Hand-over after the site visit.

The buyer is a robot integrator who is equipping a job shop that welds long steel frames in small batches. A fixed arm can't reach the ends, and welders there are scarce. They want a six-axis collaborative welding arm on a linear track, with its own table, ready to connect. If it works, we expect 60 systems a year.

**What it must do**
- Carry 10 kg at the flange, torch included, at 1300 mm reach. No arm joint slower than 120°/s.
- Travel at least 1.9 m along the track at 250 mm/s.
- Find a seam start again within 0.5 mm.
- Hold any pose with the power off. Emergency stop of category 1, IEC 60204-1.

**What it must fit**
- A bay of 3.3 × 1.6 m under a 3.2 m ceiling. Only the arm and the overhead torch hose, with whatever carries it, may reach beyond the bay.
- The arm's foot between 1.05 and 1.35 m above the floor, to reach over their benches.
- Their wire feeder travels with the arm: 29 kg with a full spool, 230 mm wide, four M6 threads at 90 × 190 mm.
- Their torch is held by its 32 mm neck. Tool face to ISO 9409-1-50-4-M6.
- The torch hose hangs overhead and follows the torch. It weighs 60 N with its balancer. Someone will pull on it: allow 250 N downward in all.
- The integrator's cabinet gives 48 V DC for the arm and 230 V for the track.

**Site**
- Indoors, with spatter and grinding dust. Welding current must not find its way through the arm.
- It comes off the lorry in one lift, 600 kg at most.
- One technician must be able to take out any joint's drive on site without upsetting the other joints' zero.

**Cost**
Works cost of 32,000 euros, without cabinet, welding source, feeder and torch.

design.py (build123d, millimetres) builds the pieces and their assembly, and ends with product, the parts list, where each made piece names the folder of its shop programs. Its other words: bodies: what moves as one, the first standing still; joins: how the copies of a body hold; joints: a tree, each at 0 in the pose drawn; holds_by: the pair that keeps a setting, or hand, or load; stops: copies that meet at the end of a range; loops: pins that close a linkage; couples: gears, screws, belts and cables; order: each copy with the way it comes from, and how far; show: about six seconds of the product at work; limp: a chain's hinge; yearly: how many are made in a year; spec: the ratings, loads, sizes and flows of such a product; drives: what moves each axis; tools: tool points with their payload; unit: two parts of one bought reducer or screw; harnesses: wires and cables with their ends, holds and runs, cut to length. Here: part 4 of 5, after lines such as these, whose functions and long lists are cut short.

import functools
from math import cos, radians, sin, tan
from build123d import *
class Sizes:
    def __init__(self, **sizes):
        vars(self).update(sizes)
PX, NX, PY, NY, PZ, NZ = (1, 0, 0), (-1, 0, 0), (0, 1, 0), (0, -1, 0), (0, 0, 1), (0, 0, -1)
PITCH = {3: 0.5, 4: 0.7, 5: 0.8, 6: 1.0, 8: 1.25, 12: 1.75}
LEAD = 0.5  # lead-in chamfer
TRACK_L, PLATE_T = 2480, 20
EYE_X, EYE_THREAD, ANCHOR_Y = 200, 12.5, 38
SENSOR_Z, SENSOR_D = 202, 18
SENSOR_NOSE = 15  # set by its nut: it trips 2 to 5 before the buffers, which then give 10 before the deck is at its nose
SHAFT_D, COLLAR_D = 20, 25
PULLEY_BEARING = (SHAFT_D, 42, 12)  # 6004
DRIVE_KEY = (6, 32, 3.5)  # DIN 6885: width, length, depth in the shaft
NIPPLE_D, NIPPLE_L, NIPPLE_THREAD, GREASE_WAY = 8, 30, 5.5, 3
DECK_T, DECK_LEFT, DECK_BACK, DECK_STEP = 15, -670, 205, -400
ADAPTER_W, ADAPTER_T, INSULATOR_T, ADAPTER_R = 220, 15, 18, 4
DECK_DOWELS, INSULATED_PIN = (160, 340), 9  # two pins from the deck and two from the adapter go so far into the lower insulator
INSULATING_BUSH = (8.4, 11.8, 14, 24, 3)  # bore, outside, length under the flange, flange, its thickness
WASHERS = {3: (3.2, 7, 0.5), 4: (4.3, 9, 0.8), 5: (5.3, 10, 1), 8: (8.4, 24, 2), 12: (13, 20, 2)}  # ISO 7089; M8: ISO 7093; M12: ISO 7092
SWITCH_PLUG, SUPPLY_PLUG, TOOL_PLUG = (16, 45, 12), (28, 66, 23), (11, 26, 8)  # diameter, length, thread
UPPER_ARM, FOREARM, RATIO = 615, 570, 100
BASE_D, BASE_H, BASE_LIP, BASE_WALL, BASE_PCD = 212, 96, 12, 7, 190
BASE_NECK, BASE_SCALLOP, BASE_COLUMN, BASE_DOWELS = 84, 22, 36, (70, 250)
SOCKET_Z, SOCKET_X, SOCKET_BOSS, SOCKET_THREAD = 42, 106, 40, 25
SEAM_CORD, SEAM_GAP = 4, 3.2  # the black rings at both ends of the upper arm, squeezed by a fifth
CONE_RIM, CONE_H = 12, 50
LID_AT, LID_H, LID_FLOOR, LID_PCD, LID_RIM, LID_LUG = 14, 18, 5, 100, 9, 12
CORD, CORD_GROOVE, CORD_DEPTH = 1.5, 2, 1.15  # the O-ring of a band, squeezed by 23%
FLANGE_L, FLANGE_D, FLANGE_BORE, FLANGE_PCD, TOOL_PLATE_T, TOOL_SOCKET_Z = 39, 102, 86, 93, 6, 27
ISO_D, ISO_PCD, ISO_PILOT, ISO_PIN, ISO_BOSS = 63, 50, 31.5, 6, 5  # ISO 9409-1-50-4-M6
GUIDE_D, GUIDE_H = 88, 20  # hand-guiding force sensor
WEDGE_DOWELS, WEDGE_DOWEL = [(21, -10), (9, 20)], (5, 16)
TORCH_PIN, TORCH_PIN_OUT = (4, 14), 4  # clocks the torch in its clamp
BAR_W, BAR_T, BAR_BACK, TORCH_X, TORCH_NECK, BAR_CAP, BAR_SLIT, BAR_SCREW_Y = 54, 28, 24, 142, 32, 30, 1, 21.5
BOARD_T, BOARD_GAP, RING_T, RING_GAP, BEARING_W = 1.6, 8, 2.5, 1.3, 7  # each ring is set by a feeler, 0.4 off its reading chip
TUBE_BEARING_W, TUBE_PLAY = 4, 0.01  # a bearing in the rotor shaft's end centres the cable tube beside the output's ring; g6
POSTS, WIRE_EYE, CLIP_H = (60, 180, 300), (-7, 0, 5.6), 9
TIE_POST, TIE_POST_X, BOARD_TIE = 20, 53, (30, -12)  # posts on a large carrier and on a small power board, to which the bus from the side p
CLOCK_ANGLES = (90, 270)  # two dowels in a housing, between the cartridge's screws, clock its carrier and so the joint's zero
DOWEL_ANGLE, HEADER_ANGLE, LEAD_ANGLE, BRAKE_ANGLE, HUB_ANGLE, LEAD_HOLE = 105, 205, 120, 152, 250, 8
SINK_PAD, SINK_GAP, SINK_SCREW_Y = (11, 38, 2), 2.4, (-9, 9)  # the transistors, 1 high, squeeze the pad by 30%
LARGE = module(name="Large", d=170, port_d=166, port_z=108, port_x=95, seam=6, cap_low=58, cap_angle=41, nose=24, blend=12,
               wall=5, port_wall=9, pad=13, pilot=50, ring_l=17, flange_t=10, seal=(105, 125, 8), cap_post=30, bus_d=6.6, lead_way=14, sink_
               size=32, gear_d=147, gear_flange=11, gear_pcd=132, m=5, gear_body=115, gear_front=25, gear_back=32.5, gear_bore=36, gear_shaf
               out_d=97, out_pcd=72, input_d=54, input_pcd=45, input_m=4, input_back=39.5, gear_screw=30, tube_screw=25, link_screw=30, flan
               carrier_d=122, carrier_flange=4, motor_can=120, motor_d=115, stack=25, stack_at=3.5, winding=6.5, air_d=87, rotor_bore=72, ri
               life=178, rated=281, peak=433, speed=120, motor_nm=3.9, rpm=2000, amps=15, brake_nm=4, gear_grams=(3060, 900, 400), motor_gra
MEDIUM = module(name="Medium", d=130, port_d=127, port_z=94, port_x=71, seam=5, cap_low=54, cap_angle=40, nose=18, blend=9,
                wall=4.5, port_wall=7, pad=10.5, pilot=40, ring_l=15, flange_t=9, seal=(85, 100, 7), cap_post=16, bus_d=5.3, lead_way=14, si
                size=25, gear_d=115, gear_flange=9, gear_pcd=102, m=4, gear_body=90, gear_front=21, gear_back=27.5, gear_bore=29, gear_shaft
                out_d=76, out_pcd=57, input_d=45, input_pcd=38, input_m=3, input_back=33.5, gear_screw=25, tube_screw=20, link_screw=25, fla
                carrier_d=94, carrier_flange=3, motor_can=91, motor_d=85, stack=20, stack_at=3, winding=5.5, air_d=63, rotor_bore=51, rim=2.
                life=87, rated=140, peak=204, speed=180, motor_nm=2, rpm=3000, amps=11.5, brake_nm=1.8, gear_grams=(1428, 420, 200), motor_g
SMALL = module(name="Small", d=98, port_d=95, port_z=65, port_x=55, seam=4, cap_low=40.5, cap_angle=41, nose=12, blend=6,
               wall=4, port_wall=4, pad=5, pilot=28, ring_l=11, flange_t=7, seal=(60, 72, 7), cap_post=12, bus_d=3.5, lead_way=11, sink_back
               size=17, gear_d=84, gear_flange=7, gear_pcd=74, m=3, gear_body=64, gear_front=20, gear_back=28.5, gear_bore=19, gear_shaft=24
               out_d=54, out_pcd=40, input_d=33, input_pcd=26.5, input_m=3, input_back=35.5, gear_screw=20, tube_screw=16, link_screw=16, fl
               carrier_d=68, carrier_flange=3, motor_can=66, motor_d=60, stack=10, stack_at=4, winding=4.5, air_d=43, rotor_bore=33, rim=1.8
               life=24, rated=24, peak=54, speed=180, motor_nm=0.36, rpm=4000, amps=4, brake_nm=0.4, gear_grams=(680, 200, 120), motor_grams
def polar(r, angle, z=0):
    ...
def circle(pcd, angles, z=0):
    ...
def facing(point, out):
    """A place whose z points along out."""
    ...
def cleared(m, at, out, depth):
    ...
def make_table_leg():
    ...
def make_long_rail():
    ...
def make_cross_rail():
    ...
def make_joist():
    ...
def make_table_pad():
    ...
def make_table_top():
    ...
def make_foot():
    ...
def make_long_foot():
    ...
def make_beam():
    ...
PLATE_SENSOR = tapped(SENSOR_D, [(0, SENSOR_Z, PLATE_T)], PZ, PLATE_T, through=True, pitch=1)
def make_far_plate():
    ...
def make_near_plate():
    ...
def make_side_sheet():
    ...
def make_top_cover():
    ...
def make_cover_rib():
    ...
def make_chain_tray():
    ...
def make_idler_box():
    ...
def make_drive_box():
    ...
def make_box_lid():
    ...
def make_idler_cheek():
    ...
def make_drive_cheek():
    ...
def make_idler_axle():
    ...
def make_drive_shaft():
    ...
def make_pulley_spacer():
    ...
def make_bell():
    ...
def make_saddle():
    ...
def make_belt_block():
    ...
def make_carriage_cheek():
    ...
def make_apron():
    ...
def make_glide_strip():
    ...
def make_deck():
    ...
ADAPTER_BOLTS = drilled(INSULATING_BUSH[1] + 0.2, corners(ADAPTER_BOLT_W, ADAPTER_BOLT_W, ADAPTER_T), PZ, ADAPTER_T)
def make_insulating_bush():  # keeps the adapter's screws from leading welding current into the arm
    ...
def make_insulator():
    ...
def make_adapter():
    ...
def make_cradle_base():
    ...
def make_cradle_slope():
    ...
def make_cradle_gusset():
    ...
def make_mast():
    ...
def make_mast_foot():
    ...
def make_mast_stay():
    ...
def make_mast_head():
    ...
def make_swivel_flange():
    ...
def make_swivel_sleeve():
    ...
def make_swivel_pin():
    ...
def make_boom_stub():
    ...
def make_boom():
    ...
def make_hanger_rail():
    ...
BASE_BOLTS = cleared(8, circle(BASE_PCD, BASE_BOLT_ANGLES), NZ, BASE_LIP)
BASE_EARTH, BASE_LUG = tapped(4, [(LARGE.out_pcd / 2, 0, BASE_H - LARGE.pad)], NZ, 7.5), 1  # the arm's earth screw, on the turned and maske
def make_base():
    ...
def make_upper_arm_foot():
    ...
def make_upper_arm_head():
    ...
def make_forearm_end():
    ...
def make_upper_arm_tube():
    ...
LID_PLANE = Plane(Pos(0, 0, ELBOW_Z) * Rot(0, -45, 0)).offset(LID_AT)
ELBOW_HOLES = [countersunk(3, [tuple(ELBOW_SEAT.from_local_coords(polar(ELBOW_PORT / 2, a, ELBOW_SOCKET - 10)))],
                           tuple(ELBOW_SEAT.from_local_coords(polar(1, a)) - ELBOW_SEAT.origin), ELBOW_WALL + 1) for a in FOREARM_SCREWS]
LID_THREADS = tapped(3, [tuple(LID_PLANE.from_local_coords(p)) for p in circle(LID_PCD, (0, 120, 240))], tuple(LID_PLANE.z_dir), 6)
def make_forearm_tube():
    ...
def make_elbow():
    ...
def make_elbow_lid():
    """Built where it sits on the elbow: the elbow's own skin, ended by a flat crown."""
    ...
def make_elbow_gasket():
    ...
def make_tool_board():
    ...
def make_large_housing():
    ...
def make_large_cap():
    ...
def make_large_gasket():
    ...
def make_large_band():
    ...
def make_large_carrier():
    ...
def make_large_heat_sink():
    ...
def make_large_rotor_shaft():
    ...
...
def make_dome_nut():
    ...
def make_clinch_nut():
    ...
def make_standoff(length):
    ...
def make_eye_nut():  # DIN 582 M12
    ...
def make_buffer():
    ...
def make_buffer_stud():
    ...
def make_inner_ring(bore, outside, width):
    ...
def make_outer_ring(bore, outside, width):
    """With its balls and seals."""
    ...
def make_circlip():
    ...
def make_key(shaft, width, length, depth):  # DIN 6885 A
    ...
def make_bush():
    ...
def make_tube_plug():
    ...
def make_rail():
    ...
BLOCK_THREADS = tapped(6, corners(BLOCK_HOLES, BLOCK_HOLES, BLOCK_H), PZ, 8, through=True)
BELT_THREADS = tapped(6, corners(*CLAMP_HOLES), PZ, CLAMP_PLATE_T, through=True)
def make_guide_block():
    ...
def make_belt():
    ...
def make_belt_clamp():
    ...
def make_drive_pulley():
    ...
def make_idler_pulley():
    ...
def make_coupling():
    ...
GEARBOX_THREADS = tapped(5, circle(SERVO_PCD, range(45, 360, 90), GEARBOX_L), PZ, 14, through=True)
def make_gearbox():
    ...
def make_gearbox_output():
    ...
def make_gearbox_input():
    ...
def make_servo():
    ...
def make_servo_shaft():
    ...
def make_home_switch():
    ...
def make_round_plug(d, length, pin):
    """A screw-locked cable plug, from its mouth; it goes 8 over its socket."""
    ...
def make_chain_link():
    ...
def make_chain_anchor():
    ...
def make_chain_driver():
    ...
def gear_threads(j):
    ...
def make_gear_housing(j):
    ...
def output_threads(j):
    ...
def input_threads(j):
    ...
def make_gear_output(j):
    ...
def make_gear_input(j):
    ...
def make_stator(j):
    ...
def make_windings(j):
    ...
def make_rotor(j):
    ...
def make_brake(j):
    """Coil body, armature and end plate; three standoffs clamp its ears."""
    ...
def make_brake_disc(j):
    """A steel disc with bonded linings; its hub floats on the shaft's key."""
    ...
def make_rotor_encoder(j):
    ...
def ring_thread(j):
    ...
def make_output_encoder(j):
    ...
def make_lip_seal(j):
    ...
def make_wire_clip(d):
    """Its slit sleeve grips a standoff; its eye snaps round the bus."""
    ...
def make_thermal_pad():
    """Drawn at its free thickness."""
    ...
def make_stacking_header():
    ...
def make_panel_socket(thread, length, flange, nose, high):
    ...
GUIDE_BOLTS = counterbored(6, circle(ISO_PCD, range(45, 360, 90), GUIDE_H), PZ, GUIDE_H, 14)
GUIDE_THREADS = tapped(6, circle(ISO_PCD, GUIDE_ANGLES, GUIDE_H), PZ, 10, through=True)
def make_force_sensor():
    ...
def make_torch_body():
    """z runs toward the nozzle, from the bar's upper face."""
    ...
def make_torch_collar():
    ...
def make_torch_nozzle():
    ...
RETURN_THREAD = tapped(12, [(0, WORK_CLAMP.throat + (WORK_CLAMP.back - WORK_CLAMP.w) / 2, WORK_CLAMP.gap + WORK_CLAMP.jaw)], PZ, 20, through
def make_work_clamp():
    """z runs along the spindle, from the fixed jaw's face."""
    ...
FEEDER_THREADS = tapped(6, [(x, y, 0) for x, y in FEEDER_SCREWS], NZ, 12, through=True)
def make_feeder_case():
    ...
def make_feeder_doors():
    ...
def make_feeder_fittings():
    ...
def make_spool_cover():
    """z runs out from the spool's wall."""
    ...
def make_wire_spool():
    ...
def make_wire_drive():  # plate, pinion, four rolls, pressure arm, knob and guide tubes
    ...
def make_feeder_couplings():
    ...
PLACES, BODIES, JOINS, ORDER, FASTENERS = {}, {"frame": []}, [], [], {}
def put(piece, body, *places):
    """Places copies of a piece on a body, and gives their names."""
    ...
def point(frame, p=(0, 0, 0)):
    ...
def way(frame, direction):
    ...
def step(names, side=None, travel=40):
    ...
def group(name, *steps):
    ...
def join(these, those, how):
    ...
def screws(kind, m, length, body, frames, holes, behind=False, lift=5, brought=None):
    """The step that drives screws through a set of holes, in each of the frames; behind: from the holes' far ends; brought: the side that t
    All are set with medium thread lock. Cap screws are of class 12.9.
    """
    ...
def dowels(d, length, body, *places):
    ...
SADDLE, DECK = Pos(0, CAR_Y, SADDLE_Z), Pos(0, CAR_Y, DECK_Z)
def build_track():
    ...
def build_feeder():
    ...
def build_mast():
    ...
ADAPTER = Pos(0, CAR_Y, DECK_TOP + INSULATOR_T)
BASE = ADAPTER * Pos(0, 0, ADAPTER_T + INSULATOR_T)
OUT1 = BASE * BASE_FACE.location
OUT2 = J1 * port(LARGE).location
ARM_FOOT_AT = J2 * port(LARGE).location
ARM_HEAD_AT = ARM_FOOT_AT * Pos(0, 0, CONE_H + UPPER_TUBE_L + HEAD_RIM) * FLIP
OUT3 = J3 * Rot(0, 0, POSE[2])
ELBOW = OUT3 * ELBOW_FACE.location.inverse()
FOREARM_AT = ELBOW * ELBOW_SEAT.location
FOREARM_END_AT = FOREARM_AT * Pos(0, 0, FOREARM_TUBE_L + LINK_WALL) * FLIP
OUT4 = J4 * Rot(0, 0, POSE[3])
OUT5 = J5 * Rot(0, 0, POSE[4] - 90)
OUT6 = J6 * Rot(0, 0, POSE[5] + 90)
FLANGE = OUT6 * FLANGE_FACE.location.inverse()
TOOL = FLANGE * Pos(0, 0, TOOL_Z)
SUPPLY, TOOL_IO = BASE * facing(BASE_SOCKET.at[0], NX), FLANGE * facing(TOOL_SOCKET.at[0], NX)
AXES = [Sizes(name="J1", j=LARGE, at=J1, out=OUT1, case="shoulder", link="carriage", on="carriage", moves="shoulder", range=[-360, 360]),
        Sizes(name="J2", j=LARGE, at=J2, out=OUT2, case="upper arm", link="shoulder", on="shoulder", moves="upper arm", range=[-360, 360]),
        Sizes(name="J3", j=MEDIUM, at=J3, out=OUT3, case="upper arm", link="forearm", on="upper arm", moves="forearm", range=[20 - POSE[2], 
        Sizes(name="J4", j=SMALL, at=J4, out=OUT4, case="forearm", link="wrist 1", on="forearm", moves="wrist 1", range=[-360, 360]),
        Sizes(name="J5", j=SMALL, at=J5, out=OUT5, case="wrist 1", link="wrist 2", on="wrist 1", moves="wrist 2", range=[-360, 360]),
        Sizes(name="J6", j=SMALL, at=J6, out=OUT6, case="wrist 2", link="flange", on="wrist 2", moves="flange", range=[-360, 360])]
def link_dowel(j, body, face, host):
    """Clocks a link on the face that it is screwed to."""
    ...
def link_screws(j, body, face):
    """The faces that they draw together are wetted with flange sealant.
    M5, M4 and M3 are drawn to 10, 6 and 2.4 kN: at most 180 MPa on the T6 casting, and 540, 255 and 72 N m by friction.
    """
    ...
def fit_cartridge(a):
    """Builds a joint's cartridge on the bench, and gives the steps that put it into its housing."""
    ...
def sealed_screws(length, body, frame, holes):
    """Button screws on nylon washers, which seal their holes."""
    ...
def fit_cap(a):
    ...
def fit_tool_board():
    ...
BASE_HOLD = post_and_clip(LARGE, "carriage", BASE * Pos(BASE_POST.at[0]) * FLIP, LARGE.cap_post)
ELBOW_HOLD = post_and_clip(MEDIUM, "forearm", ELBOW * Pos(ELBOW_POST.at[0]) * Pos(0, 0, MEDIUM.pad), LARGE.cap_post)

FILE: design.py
def build_arm():
    for a in AXES:
        a.housing = put(f"{a.j.name} housing", a.case, a.at)
        clocks = dowels(a.j.m, a.j.dowel_l, a.case, *[a.at * Pos(p) for p in circle(a.j.gear_pcd, CLOCK_ANGLES, a.j.seat + LEAD)])
        join(clocks, a.housing, "press")
        a.shell = group(f"{a.name} housing", step(a.housing), step(clocks, way(a.at, NZ), 60))
    a1, a2, a3, a4, a5, a6 = AXES
    foot, head = put("Upper arm foot", "upper arm", ARM_FOOT_AT), put("Upper arm head", "upper arm", ARM_HEAD_AT)
    tube = put("Upper arm tube", "upper arm", ARM_FOOT_AT * Pos(0, 0, CONE_H))
    fore, end, elbow = put("Forearm tube", "forearm", FOREARM_AT), put("Forearm end", "forearm", FOREARM_END_AT), put("Elbow", "forearm", ELBOW)
    join(tube, foot + head, "weld")  # TIG, dressed flush
    join(fore, end, "weld")
    join(fore, elbow, "glue")  # epoxy
    seal = put("Elbow gasket", "forearm", ELBOW * LID_PLANE.location)
    join(seal, elbow, "glue")  # self-adhesive
    upper = group("upper arm tube", step(tube), step(foot, way(ARM_FOOT_AT, NZ)), step(head, way(ARM_HEAD_AT, NZ)),
                  link_dowel(LARGE, "upper arm", ARM_FOOT_AT, foot), link_dowel(MEDIUM, "upper arm", ARM_HEAD_AT, head),
                  *[step(put(f"{j.name} seam ring", "upper arm", face * Pos(0, 0, SEAM_GAP / 2)), way(face, NZ)) for j, face in ((LARGE, ARM_FOOT_AT), (MEDIUM, ARM_HEAD_AT))])
    forearm = group("forearm", step(fore), step(end, way(FOREARM_END_AT, NZ)), link_dowel(SMALL, "forearm", FOREARM_END_AT, end), step(elbow, way(FOREARM_AT, NZ), 60),
                    *[screws("Sunk", 3, 8, "forearm", [ELBOW], hole) for hole in ELBOW_HOLES])
    base = group("base", step(put("Base", "carriage", BASE)), step(put("Supply socket", "carriage", SUPPLY), NX), step(BASE_HOLD.post, NZ, BASE_H), step(BASE_HOLD.clip, NZ, BASE_H),
                 screws("Cap", 4, 8, "carriage", [BASE * Pos(0, 0, -BASE_LUG)], BASE_EARTH, lift=BASE_H))
    flange = group("flange body", step(put("Flange body", "flange", FLANGE)), step(put("Tool socket", "flange", TOOL_IO), way(FLANGE, NX)))
    arm = group("arm", step(upper),
                step(a2.shell, way(ARM_FOOT_AT, NZ)), link_screws(LARGE, "upper arm", ARM_FOOT_AT), *fit_cartridge(a2),
                step(a3.shell, way(ARM_HEAD_AT, NZ)), link_screws(MEDIUM, "upper arm", ARM_HEAD_AT), *fit_cartridge(a3),
                step(a1.shell, way(OUT2, NZ)), link_screws(LARGE, "shoulder", OUT2), *fit_cartridge(a1),
                step(base, NZ), link_screws(LARGE, "carriage", OUT1), step(forearm, way(OUT3, NZ)), link_screws(MEDIUM, "forearm", OUT3),
                *[{"put": names, "path": [way(ELBOW, (0, 0, 15)), way(ELBOW, LID_PLANE.z_dir * 90)]} for names in (ELBOW_HOLD.post, ELBOW_HOLD.clip)],
                step(a4.shell, way(FOREARM_END_AT, NZ)), link_screws(SMALL, "forearm", FOREARM_END_AT), *fit_cartridge(a4),
                step(a5.shell, way(OUT4, NZ)), link_screws(SMALL, "wrist 1", OUT4), *fit_cartridge(a5),
                step(a6.shell, way(OUT5, NZ)), link_screws(SMALL, "wrist 2", OUT5), *fit_cartridge(a6),
                step(flange, way(OUT6, NZ)), link_screws(SMALL, "flange", OUT6), *fit_tool_board(),
                step(put("Tool plate", "flange", FLANGE * Pos(0, 0, FLANGE_L)), way(FLANGE, PZ)), screws("Cap", 3, 10, "flange", [FLANGE * Pos(0, 0, FLANGE_L)], TOOL_PLATE_SCREWS),
                *[s for a in AXES for s in fit_cap(a)], *[step(names, way(ELBOW, LID_THREADS.out)) for names in (seal, put("Elbow lid", "forearm", ELBOW))],
                *sealed_screws(10, "forearm", ELBOW * Pos(Vector(LID_THREADS.out) * LID_FLOOR), LID_THREADS))
    plate, pins = put("Adapter", "carriage", ADAPTER), dowels(8, 50, "carriage", *[ADAPTER * Pos(p) for p in circle(BASE_PCD, BASE_DOWELS, -INSULATED_PIN)])
    deck_pins = dowels(8, DECK_T + INSULATED_PIN, "carriage", *[DECK * Pos(p) for p in circle(BASE_PCD, DECK_DOWELS)])
    join(pins, plate, "press")
    join(deck_pins, ["Deck-1"], "press")
    adapter = group("adapter", step(plate), step(pins, PZ))
    stack = [step(put(piece, "carriage", *[ADAPTER * Pos(p) * Pos(0, 0, z) for p in ADAPTER_BOLTS.at]), PZ) for piece, z in (("Insulating bush", 0), ("Washer M8", INSULATING_BUSH[4]))]
    return [step(deck_pins, PZ), step(put("Insulator", "carriage", ADAPTER * Pos(0, 0, -INSULATOR_T)), PZ), step(adapter, PZ), *stack,
            screws("Cap", 8, 50, "carriage", [ADAPTER * Pos(0, 0, INSULATING_BUSH[4] + WASHERS[8][2])], ADAPTER_BOLTS),
            step(put("Insulator", "carriage", ADAPTER * Pos(0, 0, ADAPTER_T)), PZ), step(arm, PZ),
            *[screws("Cap", 8, 45, "carriage", [BASE], cleared(8, [p], NZ, BASE_LIP), behind=True, brought=p) for p in BASE_BOLTS.at],
            step(put("Supply plug", "carriage", SUPPLY * Pos(0, 0, 6)), NX, 20)]


def fit_torch():
    wedge, down = TOOL * Pos(0, 0, GUIDE_H), way(TOOL, PZ)
    bar = wedge * WEDGE_PLANE.location
    neck = bar * Pos(TORCH_X, 0, 0)
    torch = put("Torch body", "flange", neck) + put("Torch collar", "flange", neck * Pos(0, 0, BAR_T)) + put("Torch nozzle", "flange", neck)
    holder, clamp = put("Torch bar", "flange", bar), put("Torch clamp", "flange", neck)
    block, pins = put("Torch wedge", "flange", wedge), dowels(*WEDGE_DOWEL, "flange", *[bar * Pos(*p, -WEDGE_PINS.depth) for p in WEDGE_DOWELS])
    iso_pin = dowels(ISO_PIN, 2 * ISO_PIN, "flange", wedge * Pos(WEDGE_ISO_PIN.at[0]) * Pos(0, 0, -ISO_PIN))
    torch_pin = dowels(*TORCH_PIN, "flange", bar * facing((TORCH_PIN_X, 0, BAR_T / 2), PX))
    join(holder + clamp, torch[:1], "clamp")  # on the torch's plastic body, which insulates it
    join(pins + iso_pin, block, "press")
    join(torch_pin, holder, "press")
    pinned = group("wedge", step(block), step(iso_pin, way(TOOL, NZ)))
    return [step(put("Force sensor", "flange", TOOL), down), screws("Cap", 6, 16, "flange", [TOOL], GUIDE_BOLTS), step(pinned, down),
            screws("Cap", 6, 12, "flange", [wedge], WEDGE_BOLTS), step(pins, way(bar, PZ)), step(holder, way(bar, PZ)), screws("Cap", 6, 30, "flange", [bar], BAR_BOLTS),
            step(torch_pin, way(bar, PX)), step(torch, way(bar, PX)), {"put": clamp, "path": [[17 * v for v in way(bar, PX)], [70 * v for v in way(bar, PY)]]},
            screws("Cap", 5, 30, "flange", [neck], CLAMP_BOLTS), step(put("Tool plug", "flange", TOOL_IO * Pos(0, 0, 4)), way(FLANGE, NX), 15)]


ORDER += [*build_track(), *build_arm(), *build_feeder(), *build_mast(), *fit_torch()]


def copies(piece, shape):
    return [place * shape for place in PLACES[piece]]


if __name__ == "__main__":
    assembly = Compound(children=[
        *copies("Beam", make_beam()),  # Beam
        *copies("Foot", make_foot()),  # Foot
        *copies("Long foot", make_long_foot()),  # Long foot
        *copies("Rail", make_rail()),  # Rail
        *copies("Table pad", make_table_pad()),  # Table pad
        *copies("Table leg", make_table_leg()),  # Table leg
        *copies("Long rail", make_long_rail()),  # Long rail
        *copies("Cross rail", make_cross_rail()),  # Cross rail
        *copies("Joist", make_joist()),  # Joist
        *copies("Work clamp", make_work_clamp()),  # Work clamp
        *copies("Table top", make_table_top()),  # Table top
        *copies("Guide block", make_guide_block()),  # Guide block
        *copies("Side sheet", make_side_sheet()),  # Side sheet
        *copies("Idler axle", make_idler_axle()),  # Idler axle
        *copies("Idler pulley", make_idler_pulley()),  # Idler pulley
        *copies("Pulley bearing inner ring", make_inner_ring(*PULLEY_BEARING)),  # Pulley bearing inner ring
        *copies("Pulley bearing outer ring", make_outer_ring(*PULLEY_BEARING)),  # Pulley bearing outer ring
        *copies("Pulley spacer", make_pulley_spacer()),  # Pulley spacer
        *copies("Idler cheek", make_idler_cheek()),  # Idler cheek
        *copies("Drive shaft", make_drive_shaft()),  # Drive shaft
        *copies("Drive key", make_key(SHAFT_D, *DRIVE_KEY)),  # Drive key
        *copies("Drive pulley", make_drive_pulley()),  # Drive pulley
        *copies("Drive cheek", make_drive_cheek()),  # Drive cheek
        *copies("Circlip", make_circlip()),  # Circlip
        *copies("Near plate", make_near_plate()),  # Near plate
        *copies("Buffer stud", make_buffer_stud()),  # Buffer stud
        *copies("Buffer", make_buffer()),  # Buffer
        *copies("Dome nut", make_dome_nut()),  # Dome nut
        *copies("Far plate", make_far_plate()),  # Far plate
        *copies("Top cover", make_top_cover()),  # Top cover
        *copies("Cover rib", make_cover_rib()),  # Cover rib
        *copies("Saddle", make_saddle()),  # Saddle
        *copies("Belt block", make_belt_block()),  # Belt block
        *copies("Belt clamp", make_belt_clamp()),  # Belt clamp
        *copies("Carriage cheek", make_carriage_cheek()),  # Carriage cheek
        *copies("Grease nipple", make_grease_nipple()),  # Grease nipple
        *copies("Coupling", make_coupling()),  # Coupling
        *copies("Gearbox", make_gearbox()),  # Gearbox
        *copies("Gearbox output", make_gearbox_output()),  # Gearbox output
        *copies("Gearbox input", make_gearbox_input()),  # Gearbox input
        *copies("Servo", make_servo()),  # Servo
        *copies("Servo shaft", make_servo_shaft()),  # Servo shaft
        *copies("Bell", make_bell()),  # Bell
        *copies("Belt", make_belt()),  # Belt
        *copies("Glide strip", make_glide_strip()),  # Glide strip
        *copies("Deck", make_deck()),  # Deck
        *copies("Apron", make_apron()),  # Apron
        *copies("Chain tray", make_chain_tray()),  # Chain tray
        *copies("Clinch nut", make_clinch_nut()),  # Clinch nut
        *copies("Home switch", make_home_switch()),  # Home switch
        *copies("Switch nut", make_nut(SENSOR_D, 24, 4)),  # Switch nut
        *copies("Switch plug", make_round_plug(*SWITCH_PLUG)),  # Switch plug
        *copies("Idler box", make_idler_box()),  # Idler box
        *copies("Box lid", make_box_lid()),  # Box lid
        *copies("Drive box", make_drive_box()),  # Drive box
        *copies("Eye nut", make_eye_nut()),  # Eye nut
        *copies("Chain anchor", make_chain_anchor()),  # Chain anchor
        *copies("Chain driver", make_chain_driver()),  # Chain driver
        *copies("Chain link", make_chain_link()),  # Chain link
        *copies("Large housing", make_large_housing()),  # Large housing
        *copies("Medium housing", make_medium_housing()),  # Medium housing
        *copies("Small housing", make_small_housing()),  # Small housing
        *copies("Upper arm foot", make_upper_arm_foot()),  # Upper arm foot
        *copies("Upper arm head", make_upper_arm_head()),  # Upper arm head
        *copies("Upper arm tube", make_upper_arm_tube()),  # Upper arm tube
        *copies("Forearm tube", make_forearm_tube()),  # Forearm tube
        *copies("Large seam ring", make_seam_ring(LARGE)),  # Large seam ring
        *copies("Medium seam ring", make_seam_ring(MEDIUM)),  # Medium seam ring
        *copies("Forearm end", make_forearm_end()),  # Forearm end
        *copies("Elbow", make_elbow()),  # Elbow
        *copies("Elbow gasket", make_elbow_gasket()),  # Elbow gasket
        *copies("Base", make_base()),  # Base
        *copies("Supply socket", make_panel_socket(SOCKET_THREAD, 16, 30, 23, 14)),  # Supply socket
        *copies("Flange body", make_flange_body()),  # Flange body
        *copies("Tool socket", make_panel_socket(8, 12, 11, 8, 12)),  # Tool socket
        *copies("Tool board", make_tool_board()),  # Tool board
        *copies("Large gear housing", make_gear_housing(LARGE)),  # Large gear housing
        *copies("Large gear output", make_gear_output(LARGE)),  # Large gear output
        *copies("Large gear input", make_gear_input(LARGE)),  # Large gear input
        *copies("Large carrier", make_large_carrier()),  # Large carrier
        *copies("Large stator", make_stator(LARGE)),  # Large stator
        *copies("Large windings", make_windings(LARGE)),  # Large windings
        *copies("Large rotor shaft", make_large_rotor_shaft()),  # Large rotor shaft
        *copies("Large rotor", make_rotor(LARGE)),  # Large rotor
        *copies("Large bearing inner ring", make_inner_ring(LARGE.tail, LARGE.bearing, BEARING_W)),  # Large bearing inner ring
        *copies("Large bearing outer ring", make_outer_ring(LARGE.tail, LARGE.bearing, BEARING_W)),  # Large bearing outer ring
        *copies("Large tube bearing inner ring", make_inner_ring(LARGE.tube, LARGE.tube_bearing, TUBE_BEARING_W)),  # Large tube bearing inner ring
        *copies("Large tube bearing outer ring", make_outer_ring(LARGE.tube, LARGE.tube_bearing, TUBE_BEARING_W)),  # Large tube bearing outer ring
        *copies("Large brake key", make_key(LARGE.tail, *LARGE.key)),  # Large brake key
        *copies("Large brake", make_brake(LARGE)),  # Large brake
        *copies("Large brake disc", make_brake_disc(LARGE)),  # Large brake disc
        *copies("Large output flange", make_large_output_flange()),  # Large output flange
        *copies("Large cable tube", make_large_cable_tube()),  # Large cable tube
        *copies("Large rotor encoder", make_rotor_encoder(LARGE)),  # Large rotor encoder
        *copies("Large output encoder", make_output_encoder(LARGE)),  # Large output encoder
        *copies("Large control board", make_large_control_board()),  # Large control board
        *copies("Large power board", make_large_power_board()),  # Large power board
        *copies("Medium power board", make_medium_power_board()),  # Medium power board
        *copies("Large heat sink", make_large_heat_sink()),  # Large heat sink
        *copies("Medium heat sink", make_medium_heat_sink()),  # Medium heat sink
        *copies("Thermal pad", make_thermal_pad()),  # Thermal pad
        *copies("Stacking header", make_stacking_header()),  # Stacking header
        *copies("Set screw", make_set_screw()),  # Set screw
        *copies("Large band", make_large_band()),  # Large band
        *copies("Large lip seal", make_lip_seal(LARGE)),  # Large lip seal
        *copies("Large O-ring", make_o_ring(LARGE)),  # Large O-ring
        *copies("Standoff 20", make_standoff(20)),  # Standoff 20
        *copies("Standoff 30", make_standoff(30)),  # Standoff 30
        *copies("Standoff 16", make_standoff(16)),  # Standoff 16
        *copies("Wire clip 6.6", make_wire_clip(LARGE.bus_d)),  # Wire clip 6.6
        *copies("Wire clip 5.3", make_wire_clip(MEDIUM.bus_d)),  # Wire clip 5.3
        *copies("Wire clip 3.5", make_wire_clip(SMALL.bus_d)),  # Wire clip 3.5
        *copies("Standoff 8", make_standoff(8)),  # Standoff 8
        *copies("Medium gear housing", make_gear_housing(MEDIUM)),  # Medium gear housing
        *copies("Medium gear output", make_gear_output(MEDIUM)),  # Medium gear output
        *copies("Medium gear input", make_gear_input(MEDIUM)),  # Medium gear input
        *copies("Medium carrier", make_medium_carrier()),  # Medium carrier
        *copies("Medium stator", make_stator(MEDIUM)),  # Medium stator
        *copies("Medium windings", make_windings(MEDIUM)),  # Medium windings
        *copies("Medium rotor shaft", make_medium_rotor_shaft()),  # Medium rotor shaft
        *copies("Medium rotor", make_rotor(MEDIUM)),  # Medium rotor
        *copies("Medium brake", make_brake(MEDIUM)),  # Medium brake
        *copies("Medium brake disc", make_brake_disc(MEDIUM)),  # Medium brake disc
        *copies("Medium output flange", make_medium_output_flange()),  # Medium output flange
        *copies("Medium cable tube", make_medium_cable_tube()),  # Medium cable tube
        *copies("Medium band", make_medium_band()),  # Medium band
        *copies("Medium lip seal", make_lip_seal(MEDIUM)),  # Medium lip seal
        *copies("Medium O-ring", make_o_ring(MEDIUM)),  # Medium O-ring
        *copies("Small gear housing", make_gear_housing(SMALL)),  # Small gear housing
        *copies("Small gear output", make_gear_output(SMALL)),  # Small gear output
        *copies("Small gear input", make_gear_input(SMALL)),  # Small gear input
        *copies("Small carrier", make_small_carrier()),  # Small carrier
        *copies("Small stator", make_stator(SMALL)),  # Small stator
        *copies("Small windings", make_windings(SMALL)),  # Small windings
        *copies("Small rotor shaft", make_small_rotor_shaft()),  # Small rotor shaft
        *copies("Small rotor", make_rotor(SMALL)),  # Small rotor
        *copies("Small bearing inner ring", make_inner_ring(SMALL.tail, SMALL.bearing, BEARING_W)),  # Small bearing inner ring
        *copies("Small bearing outer ring", make_outer_ring(SMALL.tail, SMALL.bearing, BEARING_W)),  # Small bearing outer ring
        *copies("Small tube bearing inner ring", make_inner_ring(SMALL.tube, SMALL.tube_bearing, TUBE_BEARING_W)),  # Small tube bearing inner ring
        *copies("Small tube bearing outer ring", make_outer_ring(SMALL.tube, SMALL.tube_bearing, TUBE_BEARING_W)),  # Small tube bearing outer ring
        *copies("Small brake key", make_key(SMALL.tail, *SMALL.key)),  # Small brake key
        *copies("Small brake", make_brake(SMALL)),  # Small brake
        *copies("Small brake disc", make_brake_disc(SMALL)),  # Small brake disc
        *copies("Small output flange", make_small_output_flange()),  # Small output flange
        *copies("Small cable tube", make_small_cable_tube()),  # Small cable tube
        *copies("Small rotor encoder", make_rotor_encoder(SMALL)),  # Small rotor encoder
        *copies("Small output encoder", make_output_encoder(SMALL)),  # Small output encoder
        *copies("Small control board", make_small_control_board()),  # Small control board
        *copies("Small power board", make_small_power_board()),  # Small power board
        *copies("Small band", make_small_band()),  # Small band
        *copies("Small lip seal", make_lip_seal(SMALL)),  # Small lip seal
        *copies("Small O-ring", make_o_ring(SMALL)),  # Small O-ring
        *copies("Standoff 12", make_standoff(12)),  # Standoff 12
        *copies("Tool plate", make_tool_plate()),  # Tool plate
        *copies("Large gasket", make_large_gasket()),  # Large gasket
        *copies("Large cap", make_large_cap()),  # Large cap
        *copies("Washer M3", make_washer(3)),  # Washer M3
        *copies("Medium gasket", make_medium_gasket()),  # Medium gasket
        *copies("Medium cap", make_medium_cap()),  # Medium cap
        *copies("Small gasket", make_small_gasket()),  # Small gasket
        *copies("Small cap", make_small_cap()),  # Small cap
        *copies("Elbow lid", make_elbow_lid()),  # Elbow lid
        *copies("Adapter", make_adapter()),  # Adapter
        *copies("Insulating bush", make_insulating_bush()),  # Insulating bush
        *copies("Washer M8", make_washer(8)),  # Washer M8
        *copies("Insulator", make_insulator()),  # Insulator
        *copies("Supply plug", make_round_plug(*SUPPLY_PLUG)),  # Supply plug
        *copies("Cradle base", make_cradle_base()),  # Cradle base
        *copies("Cradle slope", make_cradle_slope()),  # Cradle slope
        *copies("Cradle gusset", make_cradle_gusset()),  # Cradle gusset
        *copies("Feeder case", make_feeder_case()),  # Feeder case
        *copies("Feeder doors", make_feeder_doors()),  # Feeder doors
        *copies("Feeder fittings", make_feeder_fittings()),  # Feeder fittings
        *copies("Feeder couplings", make_feeder_couplings()),  # Feeder couplings
        *copies("Spool cover", make_spool_cover()),  # Spool cover
        *copies("Wire spool", make_wire_spool()),  # Wire spool
        *copies("Wire drive", make_wire_drive()),  # Wire drive
        *copies("Mast foot", make_mast_foot()),  # Mast foot
        *copies("Mast", make_mast()),  # Mast
        *copies("Mast head", make_mast_head()),  # Mast head
        *copies("Mast stay", make_mast_stay()),  # Mast stay
        *copies("Swivel flange", make_swivel_flange()),  # Swivel flange
        *copies("Swivel sleeve", make_swivel_sleeve()),  # Swivel sleeve
        *copies("Bush", make_bush()),  # Bush
        *copies("Swivel pin", make_swivel_pin()),  # Swivel pin
        *copies("Boom stub", make_boom_stub()),  # Boom stub
        *copies("Boom", make_boom()),  # Boom
        *copies("Hanger rail", make_hanger_rail()),  # Hanger rail
        *copies("Tube plug", make_tube_plug()),  # Tube plug

        *copies("Torch body", make_torch_body()),  # Torch body
        *copies("Torch collar", make_torch_collar()),  # Torch collar
        *copies("Torch nozzle", make_torch_nozzle()),  # Torch nozzle
        *copies("Torch bar", make_torch_bar()),  # Torch bar
        *copies("Torch clamp", make_torch_clamp()),  # Torch clamp
        *copies("Torch wedge", make_torch_wedge()),  # Torch wedge
        *copies("Force sensor", make_force_sensor()),  # Force sensor
        *copies("Tool plug", make_round_plug(*TOOL_PLUG)),  # Tool plug
        *copies("Cap screw M6x25", make_cap_screw(6, 25)),  # Cap screw M6x25
        *copies("Cap screw M12x20", make_cap_screw(12, 20)),  # Cap screw M12x20
        *copies("Button screw M5x8", make_button_screw(5, 8)),  # Button screw M5x8
        *copies("Cap screw M8x60", make_cap_screw(8, 60)),  # Cap screw M8x60
        *copies("Cap screw M8x30", make_cap_screw(8, 30)),  # Cap screw M8x30
        *copies("Cap screw M8x35", make_cap_screw(8, 35)),  # Cap screw M8x35
        *copies("Sunk screw M8x25", make_sunk_screw(8, 25)),  # Sunk screw M8x25
        *copies("Cap screw M5x20", make_cap_screw(5, 20)),  # Cap screw M5x20
        *copies("Cap screw M6x20", make_cap_screw(6, 20)),  # Cap screw M6x20
        *copies("Cap screw M6x18", make_cap_screw(6, 18)),  # Cap screw M6x18
        *copies("Button screw M5x20", make_button_screw(5, 20)),  # Button screw M5x20
        *copies("Sunk screw M6x25", make_sunk_screw(6, 25)),  # Sunk screw M6x25
        *copies("Button screw M6x12", make_button_screw(6, 12)),  # Button screw M6x12
        *copies("Sunk screw M6x12", make_sunk_screw(6, 12)),  # Sunk screw M6x12
        *copies("Cap screw M6x12", make_cap_screw(6, 12)),  # Cap screw M6x12
        *copies("Dowel 5x16", make_dowel(5, 16)),  # Dowel 5x16
        *copies("Dowel 4x14", make_dowel(4, 14)),  # Dowel 4x14
        *copies("Dowel 3x10", make_dowel(3, 10)),  # Dowel 3x10
        *copies("Dowel 6x12", make_dowel(6, 12)),  # Dowel 6x12
        *copies("Dowel 6x20", make_dowel(6, 20)),  # Dowel 6x20
        *copies("Dowel 8x24", make_dowel(8, 24)),  # Dowel 8x24
        *copies("Dowel 8x50", make_dowel(8, 50)),  # Dowel 8x50
        *copies("Sunk screw M3x8", make_sunk_screw(3, 8)),  # Sunk screw M3x8
        *copies("Cap screw M4x25", make_cap_screw(4, 25)),  # Cap screw M4x25
        *copies("Cap screw M4x8", make_cap_screw(4, 8)),  # Cap screw M4x8
        *copies("Cap screw M3x30", make_cap_screw(3, 30)),  # Cap screw M3x30
        *copies("Cap screw M4x20", make_cap_screw(4, 20)),  # Cap screw M4x20
        *copies("Sunk screw M5x16", make_sunk_screw(5, 16)),  # Sunk screw M5x16
        *copies("Cap screw M3x25", make_cap_screw(3, 25)),  # Cap screw M3x25
        *copies("Sunk screw M4x14", make_sunk_screw(4, 14)),  # Sunk screw M4x14
        *copies("Cap screw M5x30", make_cap_screw(5, 30)),  # Cap screw M5x30
        *copies("Washer screw M5x25", make_washer_screw(5, 25)),  # Washer screw M5x25
        *copies("Washer screw M5x30", make_washer_screw(5, 30)),  # Washer screw M5x30
        *copies("Washer screw M4x20", make_washer_screw(4, 20)),  # Washer screw M4x20
        *copies("Washer screw M4x25", make_washer_screw(4, 25)),  # Washer screw M4x25
        *copies("Washer screw M12x20", make_washer_screw(12, 20)),  # Washer screw M12x20
        *copies("Washer screw M12x30", make_washer_screw(12, 30)),  # Washer screw M12x30
        *copies("Washer screw M12x35", make_washer_screw(12, 35)),  # Washer screw M12x35
        *copies("Nut M3", make_nut(3, 5.5, 2.4)),  # Nut M3
        *copies("Cap screw M3x14", make_cap_screw(3, 14)),  # Cap screw M3x14
        *copies("Cap screw M3x16", make_cap_screw(3, 16)),  # Cap screw M3x16
        *copies("Cap screw M3x20", make_cap_screw(3, 20)),  # Cap screw M3x20
        *copies("Sunk screw M3x12", make_sunk_screw(3, 12)),  # Sunk screw M3x12
        *copies("Cap screw M3x10", make_cap_screw(3, 10)),  # Cap screw M3x10
        *copies("Button screw M3x6", make_button_screw(3, 6)),  # Button screw M3x6
        *copies("Button screw M3x10", make_button_screw(3, 10)),  # Button screw M3x10
        *copies("Cap screw M8x50", make_cap_screw(8, 50)),  # Cap screw M8x50
        *copies("Cap screw M8x45", make_cap_screw(8, 45)),  # Cap screw M8x45
        *copies("Cap screw M8x20", make_cap_screw(8, 20)),  # Cap screw M8x20
        *copies("Button screw M6x16", make_button_screw(6, 16)),  # Button screw M6x16
        *copies("Cap screw M6x16", make_cap_screw(6, 16)),  # Cap screw M6x16
        *copies("Cap screw M6x30", make_cap_screw(6, 30)),  # Cap screw M6x30
    ])


# ======== The product

STEEL, SHEET, ALU, CASTING = "mild steel S235", "steel DC01", "aluminium 6061-T6", "aluminium A356"
BLUE, TEAL, BLACK, WHITE, GREY, FOAM = "#1559b8 paint", "#2fa8b0 paint", "#111114 paint", "#ecebe8 paint", "#67696c paint", "#3a3b3d plastic"
MADE = [(STEEL, BLUE, "Table leg", "Long rail", "Cross rail", "Joist", "Table pad", "Table top"),
        (STEEL, TEAL, "Foot", "Long foot", "Carriage cheek", "Apron", "Deck", "Cradle base", "Cradle slope", "Cradle gusset", "Mast", "Mast foot", "Mast stay", "Mast head",
         "Boom stub", "Boom", "Hanger rail"),
        (STEEL, BLACK, "Near plate", "Far plate", "Swivel flange", "Swivel sleeve"),
        (STEEL, "blackened steel", "Saddle"),
        ("alloy steel 42CrMo4", TEAL, "Swivel pin"),
        (SHEET, TEAL, "Side sheet", "Chain tray", "Idler box", "Drive box", "Box lid"),
        ("stainless steel 304", "stainless steel", "Top cover", "Cover rib"),
        ("aluminium 6063-T6", "aluminium", "Beam"),
        ("steel C45", "blackened steel", "Idler axle", "Drive shaft", "Pulley spacer"),
        (ALU, "aluminium", "Idler cheek", "Drive cheek", "Belt block", "Adapter", "Tool plate", "Torch wedge", "Torch bar", "Torch clamp", "Large heat sink", "Medium heat sink"),
        (ALU, "black anodised aluminium", "Bell"),
        (ALU, GREY, "Upper arm foot", "Upper arm head", "Upper arm tube", "Forearm tube", "Forearm end"),
        (ALU, WHITE, "Flange body"),
        ("acetal (POM)", "white plastic", "Glide strip"),
        ("phenolic laminate", "#eee6a0 plastic", "Insulator", "Insulating bush"),
        (CASTING, WHITE, "Base", "Elbow"),
        ("PA12", GREY, "Elbow lid"),
        ("foam", FOAM, "Elbow gasket"),
        *[(material, finish, f"{j.name} {piece}") for j in (LARGE, MEDIUM, SMALL) for piece, material, finish in (
            ("housing", CASTING, WHITE), ("cap", "PA12", GREY), ("gasket", "foam", FOAM), ("band", "acetal (POM)", "black plastic"), ("carrier", ALU, "aluminium"),
            ("rotor shaft", "steel C45", "blackened steel"), ("output flange", "aluminium 7075-T6", "aluminium"), ("cable tube", ALU, "aluminium"))],
        ("FR4", "green", "Tool board", "Medium power board"),
        *[("FR4", "green", f"{j.name} control board", f"{j.name} power board") for j in (LARGE, SMALL)]]
PIECES = {name: {"folder": name.lower().replace(" ", "_"), "material": material, "finish": finish} for material, finish, *names in MADE for name in names}


def female(holes):
    return [{"male": False, "d": holes.d, "pitch": holes.pitch, "from": list(p), "to": list(Vector(p) - Vector(holes.out) * holes.depth)} for p in holes.at]


def thread(male, d, pitch, start, end):
    return [{"male": male, "d": d, "pitch": pitch, "from": [0, 0, start], "to": [0, 0, end]}]


def buy(sold_as, *parts):
    """Each part of a unit: name, material, finish, grams, and its threads if it has any."""
    for name, material, finish, grams, *threads in parts:
        PIECES[name] = {"bought": sold_as, "material": material, "finish": finish, "grams": grams, **({"threads": sum(threads, [])} if threads else {})}


PIECES.update(FASTENERS)
PIECES.update({"Dome nut": {"bought": "DIN1587 M8"}, "Clinch nut": {"bought": "CLINCH M6"}, "Set screw": {"bought": "ISO4026 M3x3"},
               "Washer M3": {"bought": "NYLON M3"},
               **{f"{j.name} O-ring": {"bought": f"ORING {j.gear_d + 1 - 2 * CORD:g}x{CORD}"} for j in (LARGE, MEDIUM, SMALL)},
               **{f"{j.name} seam ring": {"bought": f"ORING {j.port_d - 2 * SEAM_CORD}x{SEAM_CORD}", "finish": "black rubber"} for j in (LARGE, MEDIUM)},
               "Pulley bearing inner ring": {"bought": "BEARING 6004"}, "Pulley bearing outer ring": {"bought": "BEARING 6004"},
               "Small bearing inner ring": {"bought": "BEARING 6804"}, "Small bearing outer ring": {"bought": "BEARING 6804"}})
buy("thin section bearing 30 x 42 x 7, radial, 2.9 kN", ("Large bearing inner ring", "bearing steel", "ground steel", 10), ("Large bearing outer ring", "bearing steel", "ground steel", 15))
buy("eye nut DIN582 M12, 340 kg, steel C15E, zinc-plated", ("Eye nut", "forged steel C15E", "zinc steel", 150, thread(False, 12, PITCH[12], 0, EYE_THREAD)))
buy("large washer ISO7093 M8, 8.4 x 24 x 2", ("Washer M8", "zinc steel", "zinc steel", 6))
buy("long grease nipple M8x1, 30 high", ("Grease nipple", "zinc steel", "zinc steel", 16, thread(True, NIPPLE_D, 1, 0, -NIPPLE_THREAD)))
buy("rubber buffer 30 x 25 with stud M8 x 28", ("Buffer", "rubber", "black rubber", 20), ("Buffer stud", "zinc steel", "zinc steel", 22, thread(True, 8, 1.25, 0, -PLATE_T - 8)))
buy("external circlip DIN471 20 x 1.2", ("Circlip", "spring steel", "blackened steel", 1.3))
buy("parallel key DIN6885 A 6 x 6 x 32", ("Drive key", "steel C45", "steel", 9))
buy("flanged sintered bush 20 x 26 x 20, flange 32 x 3", ("Bush", "sintered bronze", "bronze", 35))
buy("ribbed plug for 40 x 40 square tube", ("Tube plug", "LDPE", "black plastic", 12))
buy("profile rail and carriage 25, standard, 2458 long, 26.5 kN", ("Rail", "bearing steel", "ground steel", 7890), ("Guide block", "bearing steel", "ground steel", 420, female(BLOCK_THREADS)))
buy("timing belt AT10, 32 wide, open, 5480 long, steel cords", ("Belt", "TPU", "#d8d4c4 plastic", 1020))
buy("belt clamp plate AT10, 32 wide, tapped M6", ("Belt clamp", "aluminium", "aluminium", 350, female(BELT_THREADS)))
buy("timing pulley AT10, 20 teeth, 32 mm belt, bore 20, keyway", ("Drive pulley", "steel", "steel", 780))
buy("timing pulley AT10, 20 teeth, 32 mm belt, bored for two bearings", ("Idler pulley", "aluminium", "aluminium", 160))
buy("backlash-free jaw coupling with clamp hubs, 65 x 90, bores 20, 160 N m", ("Coupling", "aluminium", "aluminium", 640))
buy("planetary gearbox 80, 40 to 1, 110 N m, clamp hub 19", ("Gearbox", "steel", BLACK, 2300, female(GEARBOX_THREADS)), ("Gearbox output", "steel", "steel", 480), ("Gearbox input", "steel", "steel", 280))
buy("AC servo motor 230 V 750 W, 2.4 N m, 3000 rpm, with brake and absolute encoder", ("Servo", "aluminium", BLACK, 3300), ("Servo shaft", "steel", "steel", 345))
buy("inductive proximity switch M18, 24 V, 15 mm range, weld-field immune, M12 socket", ("Home switch", "brass", "nickel", 60, thread(True, SENSOR_D, 1, -PLATE_T - SENSOR_NOSE, 14), thread(True, 12, 1, 28, 36)))
buy("panel nut M18 x 1", ("Switch nut", "brass", "nickel", 8, thread(False, SENSOR_D, 1, 0, 4)))
buy("M12 cable plug, 4 pins", ("Switch plug", "zinc", "nickel", 25, thread(False, 12, 1, 0, 8)))
buy("M23 panel socket, 8 pins: 3 + PE of 28 A, 4 for signals", ("Supply socket", "zinc", "nickel", 60, thread(True, SOCKET_THREAD, 1.5, 0, -16), thread(True, 23, 1, 6, 14)))
buy("M23 cable plug, 8 pins: 3 + PE of 28 A, 4 for signals", ("Supply plug", "zinc", "#3a3c40 paint", 110, thread(False, 23, 1, 0, 8)))
buy("M8 panel socket, 8 pins", ("Tool socket", "brass", "nickel", 8, thread(True, 8, 1, 0, -12), thread(True, 8, 1, 4, 12)))
buy("M8 cable plug, 8 pins", ("Tool plug", "TPU", "black plastic", 6, thread(False, 8, 1, 0, 8)))
buy("energy chain link, 75 x 35 inside, pitch 56, radius 100", ("Chain link", "PA6-GF30", "#232326 plastic", 85))
buy("end bracket with pins and strain relief, for energy chain 75 x 35", ("Chain anchor", "PA6-GF30", "#232326 plastic", 120))
buy("end bracket with eyes and strain relief, for energy chain 75 x 35", ("Chain driver", "PA6-GF30", "#232326 plastic", 120))
buy("six-axis force sensor for hand guiding, 24 V 2 W, RS-485, with enable and teach buttons, ISO 9409-1-50-4-M6", ("Force sensor", "aluminium", BLACK, 300, female(GUIDE_THREADS)))
buy("screw work clamp for welding, 500 A, opening 56, cable terminal M12", ("Work clamp", "brass", "brass", 850, female(RETURN_THREAD)))
buy("MIG cobot torch 350 A with guiding handle", ("Torch body", "PA6-GF30", "#3c3d42 plastic", 750), ("Torch collar", "aluminium", "aluminium", 40), ("Torch nozzle", "copper", "nickel", 350))
buy("MIG feeder unit with four-roll drive, 42 V 100 W, 25 m/min, with 15 kg spool",
    ("Feeder case", "steel", "#45474c plastic", 8500, female(FEEDER_THREADS)), ("Feeder doors", "steel", "#ffc40c paint", 1000), ("Feeder fittings", "PA6", "black plastic", 150),
    ("Feeder couplings", "brass", "brass", 400), ("Spool cover", "PP", "#50545c plastic", 900), ("Wire spool", "steel", "copper", 15800), ("Wire drive", "aluminium", "aluminium", 1800))
for length in (BOARD_GAP, SMALL.brake_post, MEDIUM.cap_post, LARGE.brake_post, LARGE.cap_post):
    buy(f"male-female hexagon standoff M3 x {length} + 6, 5.5 across flats, brass", (f"Standoff {length}", "brass", "brass", round(0.3 + 0.2 * length, 1), thread(True, 3, 0.5, 0, -6), thread(False, 3, 0.5, length, length - 6)))
for j in (LARGE, MEDIUM, SMALL):
    series = f"high-torque series, {j.rated} N m continuous, " if j.rated > j.life else ""
    buy(f"flanged strain wave reducer size {j.size} with crossed roller bearing, ratio {RATIO}, {series}{j.life} N m at 2000 rpm, {j.peak} N m peak, hollow shaft {j.gear_bore}",
        (f"{j.name} gear housing", "alloy steel", "grey steel", j.gear_grams[0], female(gear_threads(j))),
        (f"{j.name} gear output", "bearing steel", "bright steel", j.gear_grams[1], female(output_threads(j))), (f"{j.name} gear input", "alloy steel", "bright steel", j.gear_grams[2], female(input_threads(j))))
    buy(f"frameless torque motor {j.motor_d} x {j.stack}, bore {j.rotor_bore}, {j.motor_nm} N m continuous, wound for {j.rpm} rpm at 48 V and {j.amps} A", (f"{j.name} stator", "laminated silicon steel", "steel", j.motor_grams[0]),
        (f"{j.name} windings", "copper, potted", "copper", j.motor_grams[1]), (f"{j.name} rotor", "steel ring with neodymium magnets", "nickel", j.motor_grams[2]))
    buy("shaft seal {} x {} x {}, NBR, ribbed outside".format(*j.seal), (f"{j.name} lip seal", "rubber NBR", "black rubber", j.seal[0] // 4))
for j, grams, disc_grams in ((LARGE, 500, 85), (MEDIUM, 500, 85), (SMALL, 140, 22)):
    buy(f"spring-applied hollow-shaft brake {j.brake_nm} N m, 48 V 6 W, keyed steel hub, bore {j.tail}, {j.brake_d} x {j.brake_t}",
        (f"{j.name} brake", "steel", "zinc steel", grams), (f"{j.name} brake disc", "steel", "steel", disc_grams))
for j, pairs, pole, chip, grams in ((LARGE, 64, 1.28, "iC-MU", 3), (SMALL, 32, 1.5, "iC-MU150", 1.5)):
    tracks = f"absolute, nonius tracks of {pairs} and {pairs - 1} pole pairs, {pole} mm poles, for {chip}"
    buy(f"magnetic encoder ring {j.ring_d}, bore {j.tail}, {tracks}", (f"{j.name} rotor encoder", "stainless steel", "black", j.ring_d // 3))
    buy(f"magnetic encoder ring {j.ring_d}, bore {j.tube}, with hub, {tracks}", (f"{j.name} output encoder", "stainless steel", "black", j.ring_d // 2, female(ring_thread(j))))
    buy(f"thin section bearing {j.tube} x {j.tube_bearing} x {TUBE_BEARING_W}, radial, sealed", *[(f"{j.name} tube bearing {race} ring", "bearing steel", "ground steel", grams) for race in ("inner", "outer")])
    buy("parallel key DIN6885 A {0} x {0} x {1}".format(*j.key), (f"{j.name} brake key", "steel C45", "steel", round(j.key[0] ** 2 * j.key[1] / 137, 1)))
for m, length in [(12, 20), (12, 30), (12, 35), *[(j.m, length) for j in (LARGE, MEDIUM) for length in (j.tube_screw, j.link_screw)]]:
    buy(f"socket cap screw M{m} x {length}, class 12.9, with captive hardened washer {WASHERS[m][1]}",
        (f"Washer screw M{m}x{length}", "alloy steel", "zinc steel", round(m ** 2 * (length + 3 * m) / 190, 1), thread(True, m, PITCH[m], 0, WASHERS[m][2] - length)))
for d in (LARGE.bus_d, MEDIUM.bus_d, SMALL.bus_d):
    buy(f"nylon cable clip {d} mm, for a hexagon standoff", (f"Wire clip {d}", "PA66", "white plastic", 0.4))
buy("soft thermal gap pad {} x {} x {}, 6 W/mK, insulating".format(*SINK_PAD), ("Thermal pad", "silicone", "grey rubber", 2.5))
buy("board-to-board header and socket, 2 x 8, 1.27 pitch, 8 mm stack", ("Stacking header", "LCP", "black plastic", 1))
PIECES["Belt"]["flexible"] = True
PIECES["Near plate"]["threads"] = female(PLATE_SENSOR)

# ======== Wiring
# The cabinet and the welding source stand apart; their leads end where they leave the table.
#   48 V for the motors, from the cabinet's 14 A slow breaker (30 A for a second) and its brake chopper: arm cable, chain, M23 socket,
#     then the bus from power board to power board, and on to the tool board. Two AWG18 a pole run as far as the elbow; a 4 A fuse at that board's outlet guards all beyond it.
#     Each power board drives its motor by a bridge (socket J3), with a two-way shunt amplifier in each leg; the processor's comparators trip it.
#     Motor currents (rms), without end and at peak: large 15 and 23 A, medium 11.5 and 16 A, small 4 and 8 A.
#     The heat of the motors, and by pad and sink that of the large and medium bridges, leaves through carrier and housing.
#     The tool board gives the flange's socket 24 V at 0.5 A, RS-485, two inputs (the sensor's enable and teach buttons) and two outputs.
#   LOGIC, 24 V, 0.3 A behind a 1 A fuse: processors, encoders and CAN of all six joints. No stop takes it off.
#     It comes from the 2.5 A supply that is packed for the cabinet and fed from its 230 V, as does the 24 V of the servo's brake pair.
#     Each control board reads both encoder rings, and talks CAN on a twisted pair, which the cabinet and the tool board terminate.
#   RELEASE, 48 V, 0.9 A behind a 2 A fuse: it alone feeds the brakes (socket J4) and the gate drivers. No motor can feed it.
#   230 V, 4 A, from the cabinet's fused servo drive: servo power cable, with its earth and the 24 V brake pair. 5 V and data: servo encoder cable.
#   24 V, 15 mA, from the drive's input: home switch lead.
#   42 V, 2.5 A, and 300 A at 60% (230 A without end), from the welding source: feeder control cable and welding cable, beside the gas hose.
#     Current, gas and wire end at the feeder's torch socket: the hose from there to the torch, which hangs on the boom, is not fitted, nor are water hoses.
#     The current returns by the work clamp, which is screwed onto the work itself, and its 5 m of 70 mm2. The painted table and the track carry none of it.
#   Earth: 16 mm2 to the far plate, 16 mm2 through the chain to the deck, and 2.5 mm2 by the M23 socket's earth contact to a screw in the base.
#     All three pass the cabinet's stray-current relay, which ends the arc. The arm stands insulated from the deck, and the torch from the arm.
#   The cell's guards give a stop of category 2 (IEC 60204-1): arc and feed end, the drives ramp down and hold, and both encoders watch the standstill. No brake falls in.
#   The cabinet's two-channel emergency stop is of category 1: the same ramp, then each brake closes at rest while its motor still holds;
#     after 0.5 s the safety relay's delayed contacts take off RELEASE, the 48 V and the servo's torque, whatever the drives have done.
#     The brakes give 400, 180 and 40 N m at the joints: 1.4 times the greatest weight or more, and under the reducers' peaks, should the mains fail at speed.
#     With the motors dead, the hold-to-run key gives RELEASE and the servo's brake pair alone, so that one chosen axis can be pushed free.

HARNESSES, EARTH_SCREWS, RETURN_SCREW = [], ["Cap screw M6x12-1", "Cap screw M6x12-2", "Cap screw M4x8-1"], "Cap screw M12x20-1"
LEADS = {"Large": (70, 58, 45), "Medium": (68, 42, 45), "Small": (56, 36, 30)}  # free lengths: motor, brake, and hub plug to its clip
CONTROL_NETS = ["RELEASE", "LOGIC", "CANH", "CANL"]
BUS = {"Large": ["+48V", "+48V", "GND", "GND", *CONTROL_NETS], "Small": ["+48V", "GND", *CONTROL_NETS]}  # from pin 1: as far as the elbow's board, and beyond it
BUS["Tool"] = [net.replace("LOGIC", "") for net in BUS["Small"]]  # the tool board makes its own 24 V
# The M23 power insert 4 + 3 + PE, which the servo's 6-pin plug doesn't fit: 2 is the leading earth contact, on the shell; 3 is empty; 5 to 8 are its signal contacts A to D.
# Contacts 1 and 4 are crimped on two AWG18 each, in their 2.5 mm2 barrels.
SUPPLY_PINS = {"+48V": 1, "PE": 2, "GND": 4, **{net: pin for pin, net in enumerate(CONTROL_NETS, 5)}}
TOOL_NETS = ["TOOL_24V", "GND", "A", "B", "IN1", "IN2", "OUT1", "OUT2"]


def harness(name, ends, *runs, **more):
    HARNESSES.append({"name": name, "ends": ends, "runs": list(runs), **more})


def cable(name, kind, d, cores, ends, *runs, pins=None, **more):
    """A harness of one cable. cores: net, colour and amps, from pin 1 unless pins gives each net's contact."""
    first, last = ends
    inside = {"cores": [[net, *[str(pins[net] if pins else pin)] * 2, colour, amps] for pin, (net, colour, amps) in enumerate(cores, 1)]} if cores else {}
    harness(name, ends, *runs, cables=[{"kind": kind, "d": d, "from": first, "to": last, **inside}], **more)


def loom(name, after, wires, ends, *runs, **more):
    """A harness of single wires. wires: net, size and colour, and amps, from pin 1."""
    first, last = ends
    harness(name, ends, *runs, after=after, wires=[[net, f"{first}.{pin}", f"{last}.{pin}", wire, amps] for pin, (net, wire, amps) in enumerate(wires, 1)], **more)


def lead(copy, frame, at, out, by="lead", **more):
    return {"on": copy, "by": by, "at": point(frame, at), "out": way(frame, out), **more}


def on_board(a, ref, **more):
    return {"board": a.power[0], "ref": ref, **more}


def open_end(at, out=PZ):
    return {"by": "open", "at": at, "out": out}


def port_way(a):
    """From the port socket, past the board's flat, out of the side port."""
    j = a.j
    lane = (j.port_x - j.pad + j.motor_can / 2) / 2
    return [point(a.at, p) for p in ((lane, 0, j.power_z - 2), (lane, 0, j.port_z + 12), (j.port_x, 0, j.port_z))]


def bus_wires(first, last, nets, size, amps, source="+48V", pins=None):
    """source: the first end's name for the 48 V; pins: the last end's contacts, if they aren't the first one's.

    CANH and CANL are one pair without a jacket, twisted at a lay of 15 up to both plugs, and laid up loosely with the other wires.
    """
    gauge = "AWG22 flex" if "AWG18" in size else "AWG26 flex"  # a JST VH contact takes nothing under AWG22
    kinds = {"+48V": (f"{size} red", amps / nets.count("+48V")), "GND": (f"{size} black", amps / nets.count("GND")), "RELEASE": (f"{gauge} orange", 0.9), "LOGIC": (f"{gauge} violet", 0.3),
             "CANH": (f"{gauge} twisted pair yellow", 0.05), "CANL": (f"{gauge} twisted pair green", 0.05)}
    return [[f"{source}>{net}" if net == "+48V" != source else net, f"{first}.{pin}", f"{last}.{pins[net] if pins else pin}", *kinds[net]] for pin, net in enumerate(nets, 1) if net]


def twisted(*via):
    return {"via": list(via), "cover": "twisted"}


def clipped(a):
    return {"by": a.clip[0], "at": point(a.clip_at, WIRE_EYE), "along": way(a.at, PY)}


def tied(a, d):
    """Holds the bus, d across, that comes in by a side port."""
    j = a.j
    post = (TIE_POST_X, 0, j.carrier_end + TIE_POST) if j is LARGE else (*BOARD_TIE, j.post_end)
    return {"tie": a.tie[0], "at": point(a.at * Pos(post), (3.5 + d / 2, 0, -6)), "along": way(a.at, PZ)}


def into_port(a, d, tail):
    """The far side of a bus that ends in the next joint."""
    j = a.j
    loop = [point(a.at, (j.power_d / 2 + 1, BOARD_TIE[1] / 2, j.post_end + 3))] if j is SMALL else []
    return Sizes(after=a.clip[0], rear=j.rear, points=[point(a.at, (j.port_x - j.pad, 0, j.port_z))], hold=tied(a, d), tail=[tail, *loop], end=on_board(a, "J2"))


def wire_joint(a, size, amps, length, far):
    """The motor's and the brake's leads, and the bus: loose fine-stranded wires, held on both sides of the joint, that twist in the cable tube."""
    j = a.j
    motor_l, brake_l, tail_l = LEADS[j.name]
    lane = min(max(j.power_d, j.motor_can) / 2 + 7, (j.power_d + j.d) / 4 - j.wall / 2)
    phases = [(phase, f"AWG{16 if j.amps > 5 else 22} PTFE {colour}", j.amps) for phase, colour in zip("UVW", ("red", "white", "black"))]
    coil = [(net, "AWG26 PTFE blue", 0.125) for net in ("RELEASE", "COIL")]
    for name, copy, wires, ref, r, angle, z, free in (("motor", a.coils[0], phases, "J3", j.motor_d / 2 - j.rim, LEAD_ANGLE, j.stack_end + j.winding / 2, motor_l),
                                                      ("brake", a.brake[0], coil, "J4", j.brake_d / 2, BRAKE_ANGLE, j.carrier_end + 3, brake_l)):
        loom(f"{a.name} {name}", a.board[0], wires, {name: lead(copy, a.at, polar(r, angle, z), polar(1, angle)), "board": on_board(a, ref, fitted_in_place=name == "motor")},
             {"via": [name, free, *[point(a.at, polar(lane, angle, level)) for level in (z + (5 if j is MEDIUM else 7), j.power_z)], "board"], "dressed": True})
    through = [point(a.at, p) for p in (polar(0.3 * j.post_pcd, 145, j.power_z + 15), (0, 0, j.output_ring_z), (0, 0, j.seat), (0, 0, j.flange_t))]
    holds, runs, ends = {"clip": clipped(a), "tie": far.hold}, [twisted("clip", length, *through, *far.points, "tie")], {"hub": on_board(a, "J1", fitted_in_place=True), "far": far.end}
    if j is MEDIUM:
        holds["elbow"] = clipped(ELBOW_HOLD)
        runs = [twisted("clip", length, *through, "elbow"), twisted("elbow", 578, *far.points, "tie")]
    wires = bus_wires("hub", "far", BUS[far.rear], size, amps, "WRIST" if j is MEDIUM else "+48V", SUPPLY_PINS if a is AXES[0] else None)
    if a is AXES[0]:  # the socket's earth contact, round the base's wall to its screw
        ends["earth"] = lead(EARTH_SCREWS[2], BASE, BASE_EARTH.at[0], PX, "ring M4", row=NZ)
        runs.append({"via": ["far", 215, *[point(BASE, polar(62, angle, z)) for angle, z in ((215, 42), (270, 50), (330, 65))], "earth"], "dressed": True})
        wires.append(["PE", f"far.{SUPPLY_PINS['PE']}", "earth.1", "2.5 mm2 flex green-yellow", 0])
    harness(f"{a.name} bus", ends, ["hub", tail_l, "clip"], *runs, ["tie", *far.tail, "far"], after=far.after, holds=holds, wires=wires)
